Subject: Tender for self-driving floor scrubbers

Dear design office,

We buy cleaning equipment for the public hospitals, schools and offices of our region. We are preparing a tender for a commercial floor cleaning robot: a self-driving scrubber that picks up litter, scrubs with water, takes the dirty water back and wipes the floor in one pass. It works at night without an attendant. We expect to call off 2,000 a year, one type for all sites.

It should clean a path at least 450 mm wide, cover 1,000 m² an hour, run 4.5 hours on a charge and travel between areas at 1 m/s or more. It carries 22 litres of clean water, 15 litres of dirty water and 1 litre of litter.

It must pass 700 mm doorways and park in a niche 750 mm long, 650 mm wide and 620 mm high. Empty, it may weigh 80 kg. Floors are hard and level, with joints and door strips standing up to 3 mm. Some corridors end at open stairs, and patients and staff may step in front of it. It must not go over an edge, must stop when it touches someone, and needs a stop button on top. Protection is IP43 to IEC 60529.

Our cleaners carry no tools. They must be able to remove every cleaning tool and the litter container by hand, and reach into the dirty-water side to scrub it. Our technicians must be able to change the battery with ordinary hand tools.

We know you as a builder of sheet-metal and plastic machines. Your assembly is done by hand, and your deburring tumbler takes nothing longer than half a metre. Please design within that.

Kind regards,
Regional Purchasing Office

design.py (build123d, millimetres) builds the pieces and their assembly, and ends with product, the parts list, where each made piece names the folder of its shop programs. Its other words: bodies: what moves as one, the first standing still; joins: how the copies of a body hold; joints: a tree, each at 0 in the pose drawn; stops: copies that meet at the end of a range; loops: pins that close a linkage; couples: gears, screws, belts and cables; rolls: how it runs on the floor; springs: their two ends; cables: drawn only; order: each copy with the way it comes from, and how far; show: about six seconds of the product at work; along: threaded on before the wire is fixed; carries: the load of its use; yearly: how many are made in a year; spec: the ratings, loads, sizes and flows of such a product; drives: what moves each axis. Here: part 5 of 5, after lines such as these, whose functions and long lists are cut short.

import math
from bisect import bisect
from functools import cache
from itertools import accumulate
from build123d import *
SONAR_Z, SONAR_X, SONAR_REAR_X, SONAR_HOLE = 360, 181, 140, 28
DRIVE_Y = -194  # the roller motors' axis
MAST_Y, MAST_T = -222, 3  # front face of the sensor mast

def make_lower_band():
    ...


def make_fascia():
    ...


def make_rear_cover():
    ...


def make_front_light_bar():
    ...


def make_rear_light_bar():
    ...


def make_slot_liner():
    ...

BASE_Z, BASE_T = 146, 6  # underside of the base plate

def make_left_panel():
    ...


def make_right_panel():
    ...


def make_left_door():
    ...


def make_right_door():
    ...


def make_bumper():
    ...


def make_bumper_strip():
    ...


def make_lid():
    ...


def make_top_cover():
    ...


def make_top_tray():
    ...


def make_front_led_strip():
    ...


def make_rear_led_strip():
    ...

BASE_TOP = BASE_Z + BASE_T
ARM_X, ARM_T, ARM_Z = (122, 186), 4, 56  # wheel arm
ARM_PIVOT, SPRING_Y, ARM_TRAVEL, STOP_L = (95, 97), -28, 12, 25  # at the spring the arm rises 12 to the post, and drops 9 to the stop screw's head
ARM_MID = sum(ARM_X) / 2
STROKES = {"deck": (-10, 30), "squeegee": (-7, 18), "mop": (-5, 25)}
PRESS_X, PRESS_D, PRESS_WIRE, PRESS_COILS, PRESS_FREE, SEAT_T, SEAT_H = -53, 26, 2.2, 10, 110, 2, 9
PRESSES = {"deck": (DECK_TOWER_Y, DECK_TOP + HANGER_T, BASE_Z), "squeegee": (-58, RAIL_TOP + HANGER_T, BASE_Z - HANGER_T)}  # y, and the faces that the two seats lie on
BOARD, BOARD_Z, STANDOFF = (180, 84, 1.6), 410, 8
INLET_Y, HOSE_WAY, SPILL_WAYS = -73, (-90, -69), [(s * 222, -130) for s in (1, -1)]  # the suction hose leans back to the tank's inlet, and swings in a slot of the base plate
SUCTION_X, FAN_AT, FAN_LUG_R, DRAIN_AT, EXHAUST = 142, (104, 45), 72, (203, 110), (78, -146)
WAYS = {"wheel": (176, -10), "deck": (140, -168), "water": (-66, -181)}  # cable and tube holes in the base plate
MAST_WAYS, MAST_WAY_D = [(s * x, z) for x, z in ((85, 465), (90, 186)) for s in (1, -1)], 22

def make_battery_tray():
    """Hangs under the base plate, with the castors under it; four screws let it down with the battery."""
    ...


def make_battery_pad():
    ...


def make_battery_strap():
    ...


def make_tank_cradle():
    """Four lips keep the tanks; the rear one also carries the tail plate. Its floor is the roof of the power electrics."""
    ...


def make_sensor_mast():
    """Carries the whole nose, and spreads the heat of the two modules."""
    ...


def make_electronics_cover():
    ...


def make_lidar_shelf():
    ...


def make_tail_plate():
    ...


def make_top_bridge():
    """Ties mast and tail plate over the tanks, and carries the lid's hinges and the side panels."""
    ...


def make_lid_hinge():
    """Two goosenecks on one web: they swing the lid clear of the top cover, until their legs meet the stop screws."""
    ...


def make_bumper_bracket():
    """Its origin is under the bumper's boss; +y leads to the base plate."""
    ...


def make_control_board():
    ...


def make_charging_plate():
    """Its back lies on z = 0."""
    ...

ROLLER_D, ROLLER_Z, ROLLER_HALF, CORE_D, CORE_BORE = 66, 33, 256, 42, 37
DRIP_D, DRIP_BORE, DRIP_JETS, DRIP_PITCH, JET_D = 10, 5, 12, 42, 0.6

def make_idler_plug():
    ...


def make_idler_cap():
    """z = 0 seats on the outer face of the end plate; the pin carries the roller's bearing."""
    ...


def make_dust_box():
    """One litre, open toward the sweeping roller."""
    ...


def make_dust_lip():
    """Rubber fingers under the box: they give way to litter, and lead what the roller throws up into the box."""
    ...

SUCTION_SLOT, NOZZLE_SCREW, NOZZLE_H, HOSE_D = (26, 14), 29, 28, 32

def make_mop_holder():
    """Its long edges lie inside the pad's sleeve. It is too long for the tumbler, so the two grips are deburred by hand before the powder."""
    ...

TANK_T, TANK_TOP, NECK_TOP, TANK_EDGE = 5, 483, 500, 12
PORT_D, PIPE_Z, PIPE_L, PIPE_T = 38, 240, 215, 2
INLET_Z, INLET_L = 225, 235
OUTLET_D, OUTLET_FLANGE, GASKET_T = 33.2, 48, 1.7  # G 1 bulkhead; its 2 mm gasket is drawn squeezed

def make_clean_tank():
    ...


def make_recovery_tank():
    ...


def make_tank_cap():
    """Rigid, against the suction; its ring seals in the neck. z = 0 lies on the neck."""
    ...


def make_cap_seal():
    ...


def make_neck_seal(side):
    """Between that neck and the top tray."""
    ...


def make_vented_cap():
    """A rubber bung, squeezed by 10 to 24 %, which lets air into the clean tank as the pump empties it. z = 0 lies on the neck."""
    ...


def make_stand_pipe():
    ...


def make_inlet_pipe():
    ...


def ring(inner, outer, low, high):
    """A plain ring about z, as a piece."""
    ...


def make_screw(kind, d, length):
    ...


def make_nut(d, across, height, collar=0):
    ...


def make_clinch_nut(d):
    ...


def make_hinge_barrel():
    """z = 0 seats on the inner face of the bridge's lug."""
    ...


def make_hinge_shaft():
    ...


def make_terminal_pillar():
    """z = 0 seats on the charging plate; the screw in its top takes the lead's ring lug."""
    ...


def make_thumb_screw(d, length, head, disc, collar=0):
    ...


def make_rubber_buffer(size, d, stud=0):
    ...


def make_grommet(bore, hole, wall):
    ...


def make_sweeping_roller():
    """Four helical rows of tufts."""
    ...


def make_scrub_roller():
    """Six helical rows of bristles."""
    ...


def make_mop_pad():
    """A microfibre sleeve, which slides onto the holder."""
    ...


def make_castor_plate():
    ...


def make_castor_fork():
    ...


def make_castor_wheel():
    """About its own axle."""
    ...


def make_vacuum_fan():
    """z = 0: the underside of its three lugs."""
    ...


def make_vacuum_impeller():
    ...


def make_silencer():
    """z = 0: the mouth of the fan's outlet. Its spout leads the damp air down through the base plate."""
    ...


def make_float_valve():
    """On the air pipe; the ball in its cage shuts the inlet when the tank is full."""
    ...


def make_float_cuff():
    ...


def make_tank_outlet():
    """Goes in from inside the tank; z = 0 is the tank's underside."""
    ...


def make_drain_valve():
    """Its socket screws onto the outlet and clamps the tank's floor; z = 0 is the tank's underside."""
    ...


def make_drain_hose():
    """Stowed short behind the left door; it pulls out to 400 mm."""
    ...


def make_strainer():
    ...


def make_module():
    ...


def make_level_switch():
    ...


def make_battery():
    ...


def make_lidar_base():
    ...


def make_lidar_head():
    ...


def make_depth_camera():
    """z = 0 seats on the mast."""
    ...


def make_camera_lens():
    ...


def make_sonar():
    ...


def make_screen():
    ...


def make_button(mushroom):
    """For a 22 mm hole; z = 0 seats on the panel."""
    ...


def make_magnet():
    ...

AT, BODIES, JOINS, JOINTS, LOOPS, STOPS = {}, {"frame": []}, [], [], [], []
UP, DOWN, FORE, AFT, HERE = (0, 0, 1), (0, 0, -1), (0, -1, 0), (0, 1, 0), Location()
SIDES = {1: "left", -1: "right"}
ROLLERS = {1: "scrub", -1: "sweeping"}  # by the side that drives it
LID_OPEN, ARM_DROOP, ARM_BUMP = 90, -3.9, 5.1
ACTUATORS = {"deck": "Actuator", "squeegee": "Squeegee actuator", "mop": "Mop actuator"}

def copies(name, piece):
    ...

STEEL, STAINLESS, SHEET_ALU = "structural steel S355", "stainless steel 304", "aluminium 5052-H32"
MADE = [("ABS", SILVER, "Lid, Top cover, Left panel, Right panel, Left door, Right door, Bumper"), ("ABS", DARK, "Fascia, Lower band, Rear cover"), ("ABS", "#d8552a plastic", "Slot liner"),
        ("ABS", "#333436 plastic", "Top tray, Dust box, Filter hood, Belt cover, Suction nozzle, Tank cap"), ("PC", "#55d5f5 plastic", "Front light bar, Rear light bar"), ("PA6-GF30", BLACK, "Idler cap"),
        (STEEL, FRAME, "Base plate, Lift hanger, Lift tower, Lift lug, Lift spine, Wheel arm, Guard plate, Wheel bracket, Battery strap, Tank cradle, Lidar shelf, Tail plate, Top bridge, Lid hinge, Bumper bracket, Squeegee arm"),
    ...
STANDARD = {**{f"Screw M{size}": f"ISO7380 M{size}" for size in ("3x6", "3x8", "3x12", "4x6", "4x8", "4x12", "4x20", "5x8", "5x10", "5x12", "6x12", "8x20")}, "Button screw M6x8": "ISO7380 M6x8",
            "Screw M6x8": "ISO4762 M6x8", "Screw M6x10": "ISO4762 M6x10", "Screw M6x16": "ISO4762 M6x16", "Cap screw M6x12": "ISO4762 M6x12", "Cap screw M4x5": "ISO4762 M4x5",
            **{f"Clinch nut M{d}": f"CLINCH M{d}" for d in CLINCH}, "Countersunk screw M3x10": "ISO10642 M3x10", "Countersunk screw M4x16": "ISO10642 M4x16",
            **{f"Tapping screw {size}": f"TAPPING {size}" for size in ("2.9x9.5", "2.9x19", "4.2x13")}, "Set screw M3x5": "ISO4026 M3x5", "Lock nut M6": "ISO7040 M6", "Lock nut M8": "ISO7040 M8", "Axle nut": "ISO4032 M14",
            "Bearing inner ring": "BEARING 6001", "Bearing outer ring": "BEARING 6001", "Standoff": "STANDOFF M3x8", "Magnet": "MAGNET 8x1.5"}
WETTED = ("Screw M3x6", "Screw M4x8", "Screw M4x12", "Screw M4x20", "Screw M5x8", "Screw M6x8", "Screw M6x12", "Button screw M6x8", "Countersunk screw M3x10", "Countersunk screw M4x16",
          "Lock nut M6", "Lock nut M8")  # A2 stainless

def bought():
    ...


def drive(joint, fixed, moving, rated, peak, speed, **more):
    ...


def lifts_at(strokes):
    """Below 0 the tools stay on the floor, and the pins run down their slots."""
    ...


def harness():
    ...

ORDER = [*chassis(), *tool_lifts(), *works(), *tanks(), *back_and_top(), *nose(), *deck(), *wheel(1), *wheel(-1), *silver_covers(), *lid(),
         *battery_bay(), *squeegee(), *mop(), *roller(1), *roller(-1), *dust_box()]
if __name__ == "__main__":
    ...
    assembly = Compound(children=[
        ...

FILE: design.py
        *copies("Vacuum fan", make_vacuum_fan()),  # Vacuum fan
        *copies("Fan buffer", make_rubber_buffer(15, 4, 10)),  # Fan buffer
        *copies("Vacuum fan impeller", make_vacuum_impeller()),  # Vacuum fan impeller
        *copies("Silencer", make_silencer()),  # Silencer
        *copies("Air cuff", ring(HOSE_D - 1, HOSE_D + 6, -10, 9)),  # Air cuff
        *copies("Battery strap", make_battery_strap()),  # Battery strap
        *copies("Tank cradle", make_tank_cradle()),  # Tank cradle
        *copies("Screw M5x10", make_screw("ISO7380", 5, 10)),  # Screw M5x10
        *copies("Clean tank", make_clean_tank()),  # Clean tank
        *copies("Grommet", make_grommet(HOSE_D - 1, PORT_D, TANK_T)),  # Grommet
        *copies("Strainer", make_strainer()),  # Strainer
        *copies("Recovery tank", make_recovery_tank()),  # Recovery tank
        *copies("Drain valve", make_drain_valve()),  # Drain valve
        *copies("Tank outlet", make_tank_outlet()),  # Tank outlet
        *copies("Outlet gasket", ring(PORT_D, OUTLET_FLANGE, TANK_T, TANK_T + GASKET_T)),  # Outlet gasket
        *copies("Inlet pipe", make_inlet_pipe()),  # Inlet pipe
        *copies("Stand pipe", make_stand_pipe()),  # Stand pipe
        *copies("Float valve", make_float_valve()),  # Float valve
        *copies("Float valve cuff", make_float_cuff()),  # Float valve cuff
        *copies("Drain hose", make_drain_hose()),  # Drain hose
        *copies("Rear cover", make_rear_cover()),  # Rear cover
        *copies("Top tray", make_top_tray()),  # Top tray
        *copies("Clean neck seal", make_neck_seal(-1)),  # Clean neck seal
        *copies("Recovery neck seal", make_neck_seal(1)),  # Recovery neck seal
        *copies("Sonar", make_sonar()),  # Sonar
        *copies("Sonar sleeve", ring(25, SONAR_HOLE + 0.6, -7, 0.3)),  # Sonar sleeve
        *copies("Rear light bar", make_rear_light_bar()),  # Rear light bar
        *copies("Front LED strip", make_front_led_strip()),  # Front LED strip
        *copies("Rear LED strip", make_rear_led_strip()),  # Rear LED strip
        *copies("Tail plate", make_tail_plate()),  # Tail plate
        *copies("Top bridge", make_top_bridge()),  # Top bridge
        *copies("Sensor mast", make_sensor_mast()),  # Sensor mast
        *copies("Lidar shelf", make_lidar_shelf()),  # Lidar shelf

        *copies("Lidar base", make_lidar_base()),  # Lidar base
        *copies("Lidar head", make_lidar_head()),  # Lidar head
        *copies("Lower band", make_lower_band()),  # Lower band
        *copies("Charging plate", make_charging_plate()),  # Charging plate
        *copies("Terminal pillar", make_terminal_pillar()),  # Terminal pillar
        *copies("Fascia", make_fascia()),  # Fascia
        *copies("Front light bar", make_front_light_bar()),  # Front light bar
        *copies("Clinch nut M3", make_clinch_nut(3)),  # Clinch nut M3
        *copies("Standoff", ring(3, 4.2, 0, STANDOFF)),  # Standoff
        *copies("Mast grommet", make_grommet(MAST_WAY_D - 4, MAST_WAY_D, MAST_T)),  # Mast grommet
        *copies("Depth camera", make_depth_camera()),  # Depth camera
        *copies("Camera lens", make_camera_lens()),  # Camera lens
        *copies("Slot liner", make_slot_liner()),  # Slot liner
        *copies("Screw M3x12", make_screw("ISO7380", 3, 12)),  # Screw M3x12
        *copies("Tapping screw 4.2x13", make_screw("TAPPING", 4.2, 13)),  # Tapping screw 4.2x13
        *copies("Control board", make_control_board()),  # Control board
        *copies("Brush driver", make_module()),  # Brush driver
        *copies("Computer", make_module()),  # Computer
        *copies("Electronics cover", make_electronics_cover()),  # Electronics cover
        *copies("Level switch", make_level_switch()),  # Level switch
        *copies("Screw M5x12", make_screw("ISO7380", 5, 12)),  # Screw M5x12
        *copies("Screw M4x12", make_screw("ISO7380", 4, 12)),  # Screw M4x12
        *copies("Bumper", make_bumper()),  # Bumper
        *copies("Bumper strip", make_bumper_strip()),  # Bumper strip
        *copies("Bumper bracket", make_bumper_bracket()),  # Bumper bracket
        *copies("Left panel", make_left_panel()),  # Left panel
        *copies("Left door", make_left_door()),  # Left door
        *copies("Magnet", make_magnet()),  # Magnet
        *copies("Right panel", make_right_panel()),  # Right panel
        *copies("Right door", make_right_door()),  # Right door
        *copies("Vented cap", make_vented_cap()),  # Vented cap
        *copies("Tank cap", make_tank_cap()),  # Tank cap
        *copies("Cap seal", make_cap_seal()),  # Cap seal
        *copies("Lid hinge", make_lid_hinge()),  # Lid hinge
        *copies("Lid", make_lid()),  # Lid
        *copies("Hinge barrel", make_hinge_barrel()),  # Hinge barrel
        *copies("Hinge shaft", make_hinge_shaft()),  # Hinge shaft
        *copies("Cap screw M4x5", make_screw("ISO4762", 4, 5)),  # Cap screw M4x5
        *copies("Top cover", make_top_cover()),  # Top cover
        *copies("Screen", make_screen()),  # Screen
        *copies("Stop button", make_button(True)),  # Stop button
        *copies("Main switch", make_button(False)),  # Main switch
        *copies("Button nut", make_nut(22, 26, 4)),  # Button nut
        *copies("Battery tray", make_battery_tray()),  # Battery tray
        *copies("Castor plate", make_castor_plate()),  # Castor plate
        *copies("Castor fork", make_castor_fork()),  # Castor fork
        *copies("Castor wheel", make_castor_wheel()),  # Castor wheel
        *copies("Screw M8x20", make_screw("ISO7380", 8, 20)),  # Screw M8x20
        *copies("Lock nut M8", make_nut(8, 13, 6.8, 2.4)),  # Lock nut M8
        *copies("Battery pad", make_battery_pad()),  # Battery pad
        *copies("Battery", make_battery()),  # Battery
        *copies("Cap screw M6x12", make_screw("ISO4762", 6, 12)),  # Cap screw M6x12
        *copies("Mop holder", make_mop_holder()),  # Mop holder
        *copies("Button screw M6x8", make_screw("ISO7380", 6, 8)),  # Button screw M6x8
        *copies("Mop pad", make_mop_pad()),  # Mop pad
        *copies("Scrub roller", make_scrub_roller()),  # Scrub roller
        *copies("Idler plug", make_idler_plug()),  # Idler plug
        *copies("Idler cap", make_idler_cap()),  # Idler cap
        *copies("Thumb screw M4", make_thumb_screw(4, 10, 16, 3.5)),  # Thumb screw M4
        *copies("Sweeping roller", make_sweeping_roller()),  # Sweeping roller
        *copies("Dust box", make_dust_box()),  # Dust box
        *copies("Dust lip", make_dust_lip()),  # Dust lip
        *copies("Dust box screw", make_thumb_screw(4, 10, 16, 3.5)),  # Dust box screw
    ])

product = {
    "name": "Autonomous floor scrubber",
    "yearly": 2000,
    "pieces": {**{name: {"folder": name.lower().replace(" ", "_"), "material": material, "finish": finish} for material, finish, names in MADE for name in names.split(", ")},
               **{name: {"bought": size, **({"material": STAINLESS, "finish": "stainless steel"} if name in WETTED else {})} for name, size in STANDARD.items()}, **bought()},
    "bodies": BODIES,
    "joins": JOINS,
    "joints": JOINTS,
    "loops": LOOPS,
    "couples": [{"follows": f"{name} motor", "drive": f"{name} roller", "between": [f"Motor pulley-{k}", f"Roller pulley-{k}"], "belt": f"Timing belt-{k}"} for k, name in enumerate(ROLLERS.values(), 1)],
    "springs": [{"copy": f"Wheel spring-{k}", "from": [f"{side} wheel arm", [s * ARM_MID, SPRING_Y, ARM_Z + ARM_T]], "to": ["frame", [s * ARM_MID, SPRING_Y, BASE_Z]]} for k, (s, side) in enumerate(SIDES.items(), 1)]
               + [{"copy": f"{name.capitalize()} spring-1", "from": [name, [PRESS_X, y, low + SEAT_T]], "to": ["frame", [PRESS_X, y, high - SEAT_T]]} for name, (y, low, high) in PRESSES.items()],
    "stops": [{"joint": f"{side} wheel arm", "at": at, "between": [f"Wheel arm-{k}", f"{stop}-{k}"]} for k, side in enumerate(SIDES.values(), 1) for at, stop in ((ARM_DROOP, "Stop screw"), (ARM_BUMP, "Spring post"))]
             + [*STOPS, {"joint": "lid", "at": LID_OPEN, "between": ["Lid hinge-1", "Cap screw M4x5-1"]}],
    # The controller caps travel at 1 m/s, and reverse at 0.2 m/s. The driver ramps a stop at 1.3 m/s2, which keeps the castors down. Under the spring brakes or on a steep ramp the robot nods onto the guard wheels.
    "rolls": {"along": list(FORE), "wheels": [[f"{side} {name}", f"{piece}-{k}"] for k, side in enumerate(SIDES.values(), 1) for name, piece in (("wheel", "Wheel tyre"), ("castor wheel", "Castor wheel"))]},
    "drives": [*(drive(f"{side} wheel", f"Wheel stator-{k}", f"Wheel magnets-{k}", 7, 15, 860, brake=True) for k, side in enumerate(SIDES.values(), 1)),  # 143 rpm: 1.2 m/s, more than the controller allows. The brake inside the hub is not drawn
               drive("scrub roller", "Scrub motor-1", "Scrub motor rotor-1", 2.3, 4.5, 3400), drive("sweeping roller", "Sweeping motor-1", "Sweeping motor rotor-1", 0.45, 1, 7100),
               *(drive(f"{name} lift", f"{piece} case-1", f"{piece} rod-1", 500, 750, 10) for name, piece in ACTUATORS.items()),
               drive("vacuum fan", "Vacuum fan-1", "Vacuum fan impeller-1", 0.09, 0.15, 120000), drive("dust fan", "Dust fan-1", "Dust fan impeller-1", 0.015, 0.03, 90000),
               drive("lidar", "Lidar base-1", "Lidar head-1", 0.01, 0.02, 3600)],
    "carries": [{"on": ["Clean tank-1"], "newtons": 220}, {"on": ["Recovery tank-1"], "newtons": 150}],
    # Rails: battery 25.6 V, to the fuse box with its 50 A main fuse and its minus bar; every load has a return to that bar. Through the contactor and back to the box:
    # wheel driver (40 A fuse; two hub motors, 15 A peak each, with Hall sensors, encoders and brakes in the same cable), brush driver (20 A; scrub 12 A peak, sweep 5 A)
    # and vacuum motor (15 A; 10 A). Not switched: the charging plates (20 A) and the control board (15 A; 7 A). That is 64 A for seconds, and 36 A with all at their ratings.
    # On the board: three H-bridges for the actuators (1 A each, limit switches inside), MOSFETs for pump, valve, LED strips and contactor coil, the dust fan (1.3 A),
    # 12 V 3 A (computer, lidar, screen), 5 V 2 A (six sonars and five line lasers on RS-485, two level switches) and 3.3 V (controller). The main switch enables the converters.
    # The stop button has two channels, which the controller compares, as it does the contactor's auxiliary contact. One feeds the contactor's coil, the actuators, the pump,
    # the valve and the dust fan; the other, in the CAN cable, the wheel driver's safe torque off. Without either, the wheel brakes close.
    # One circuit of the bumper's edge goes to the controller, the other straight to the wheel driver. Within 0.6 m of what lidar, sonars or cameras see,
    # the robot creeps at 0.2 m/s, from which it stops in the edge's 12 mm. The level switches stop the pump and send it to be emptied or filled.
    # Battery and both drivers talk CAN; cameras (USB), lidar (Ethernet) and screen hang on the computer.
    # The plus charging plate feeds through the ideal diode: the plates are dead off the dock, and a flat battery charges with the robot switched off.
    # The leads at the board have 200 mm of slack, so that the nose can be drawn out, and the hoses have clips at both ends; neither is drawn
    "cables": harness(),
    "order": ORDER,
    "show": [{"move": {**lifts_at({name: up for name, (_, up) in STROKES.items()}), "lidar": 360}, "seconds": 1},
             {"move": {"roll": -80, "lidar": 720}, "seconds": 0.8},
             {"move": {**lifts_at(dict.fromkeys(STROKES, 0)), "lidar": 1080}, "light": True, "seconds": 0.9}, {"move": lifts_at({name: low for name, (low, _) in STROKES.items()}), "seconds": 0.3},
             {"move": {"roll": 350, "scrub roller": 1440, "sweeping roller": -2880, "vacuum fan": 3600, "dust fan": 3600, "lidar": 1800}, "seconds": 2, "steady": True},
             {"move": {"lid": LID_OPEN}, "seconds": 1}, {"move": {"lid": 0}, "seconds": 0.7}],
    # Watts: the average of standard scrubbing, with every motor under speed control: vacuum 70, rollers 55, wheels 22, dust fan and water 13, electronics 45. At full power it runs 1.7 hours.
    "spec": {"size": [650, 580, 550], "grams": 70000, "volts": 25.6, "watts": 205, "run_hours": 4.5, "ip": 43,
             "flows": [{"of": "water", "bar": 0.5, "in": [WAYS["water"][0], DRIVE_Y, ROLLER_Z + 20], "out": [DRIP_PITCH / 2, DRIVE_Y, ROLLER_Z - 4]},
                       {"of": "air", "bar": 0.15, "in": [SUCTION_X, INLET_Y, INLET_Z + 3], "out": [*EXHAUST, BASE_TOP + 6]}]},
}
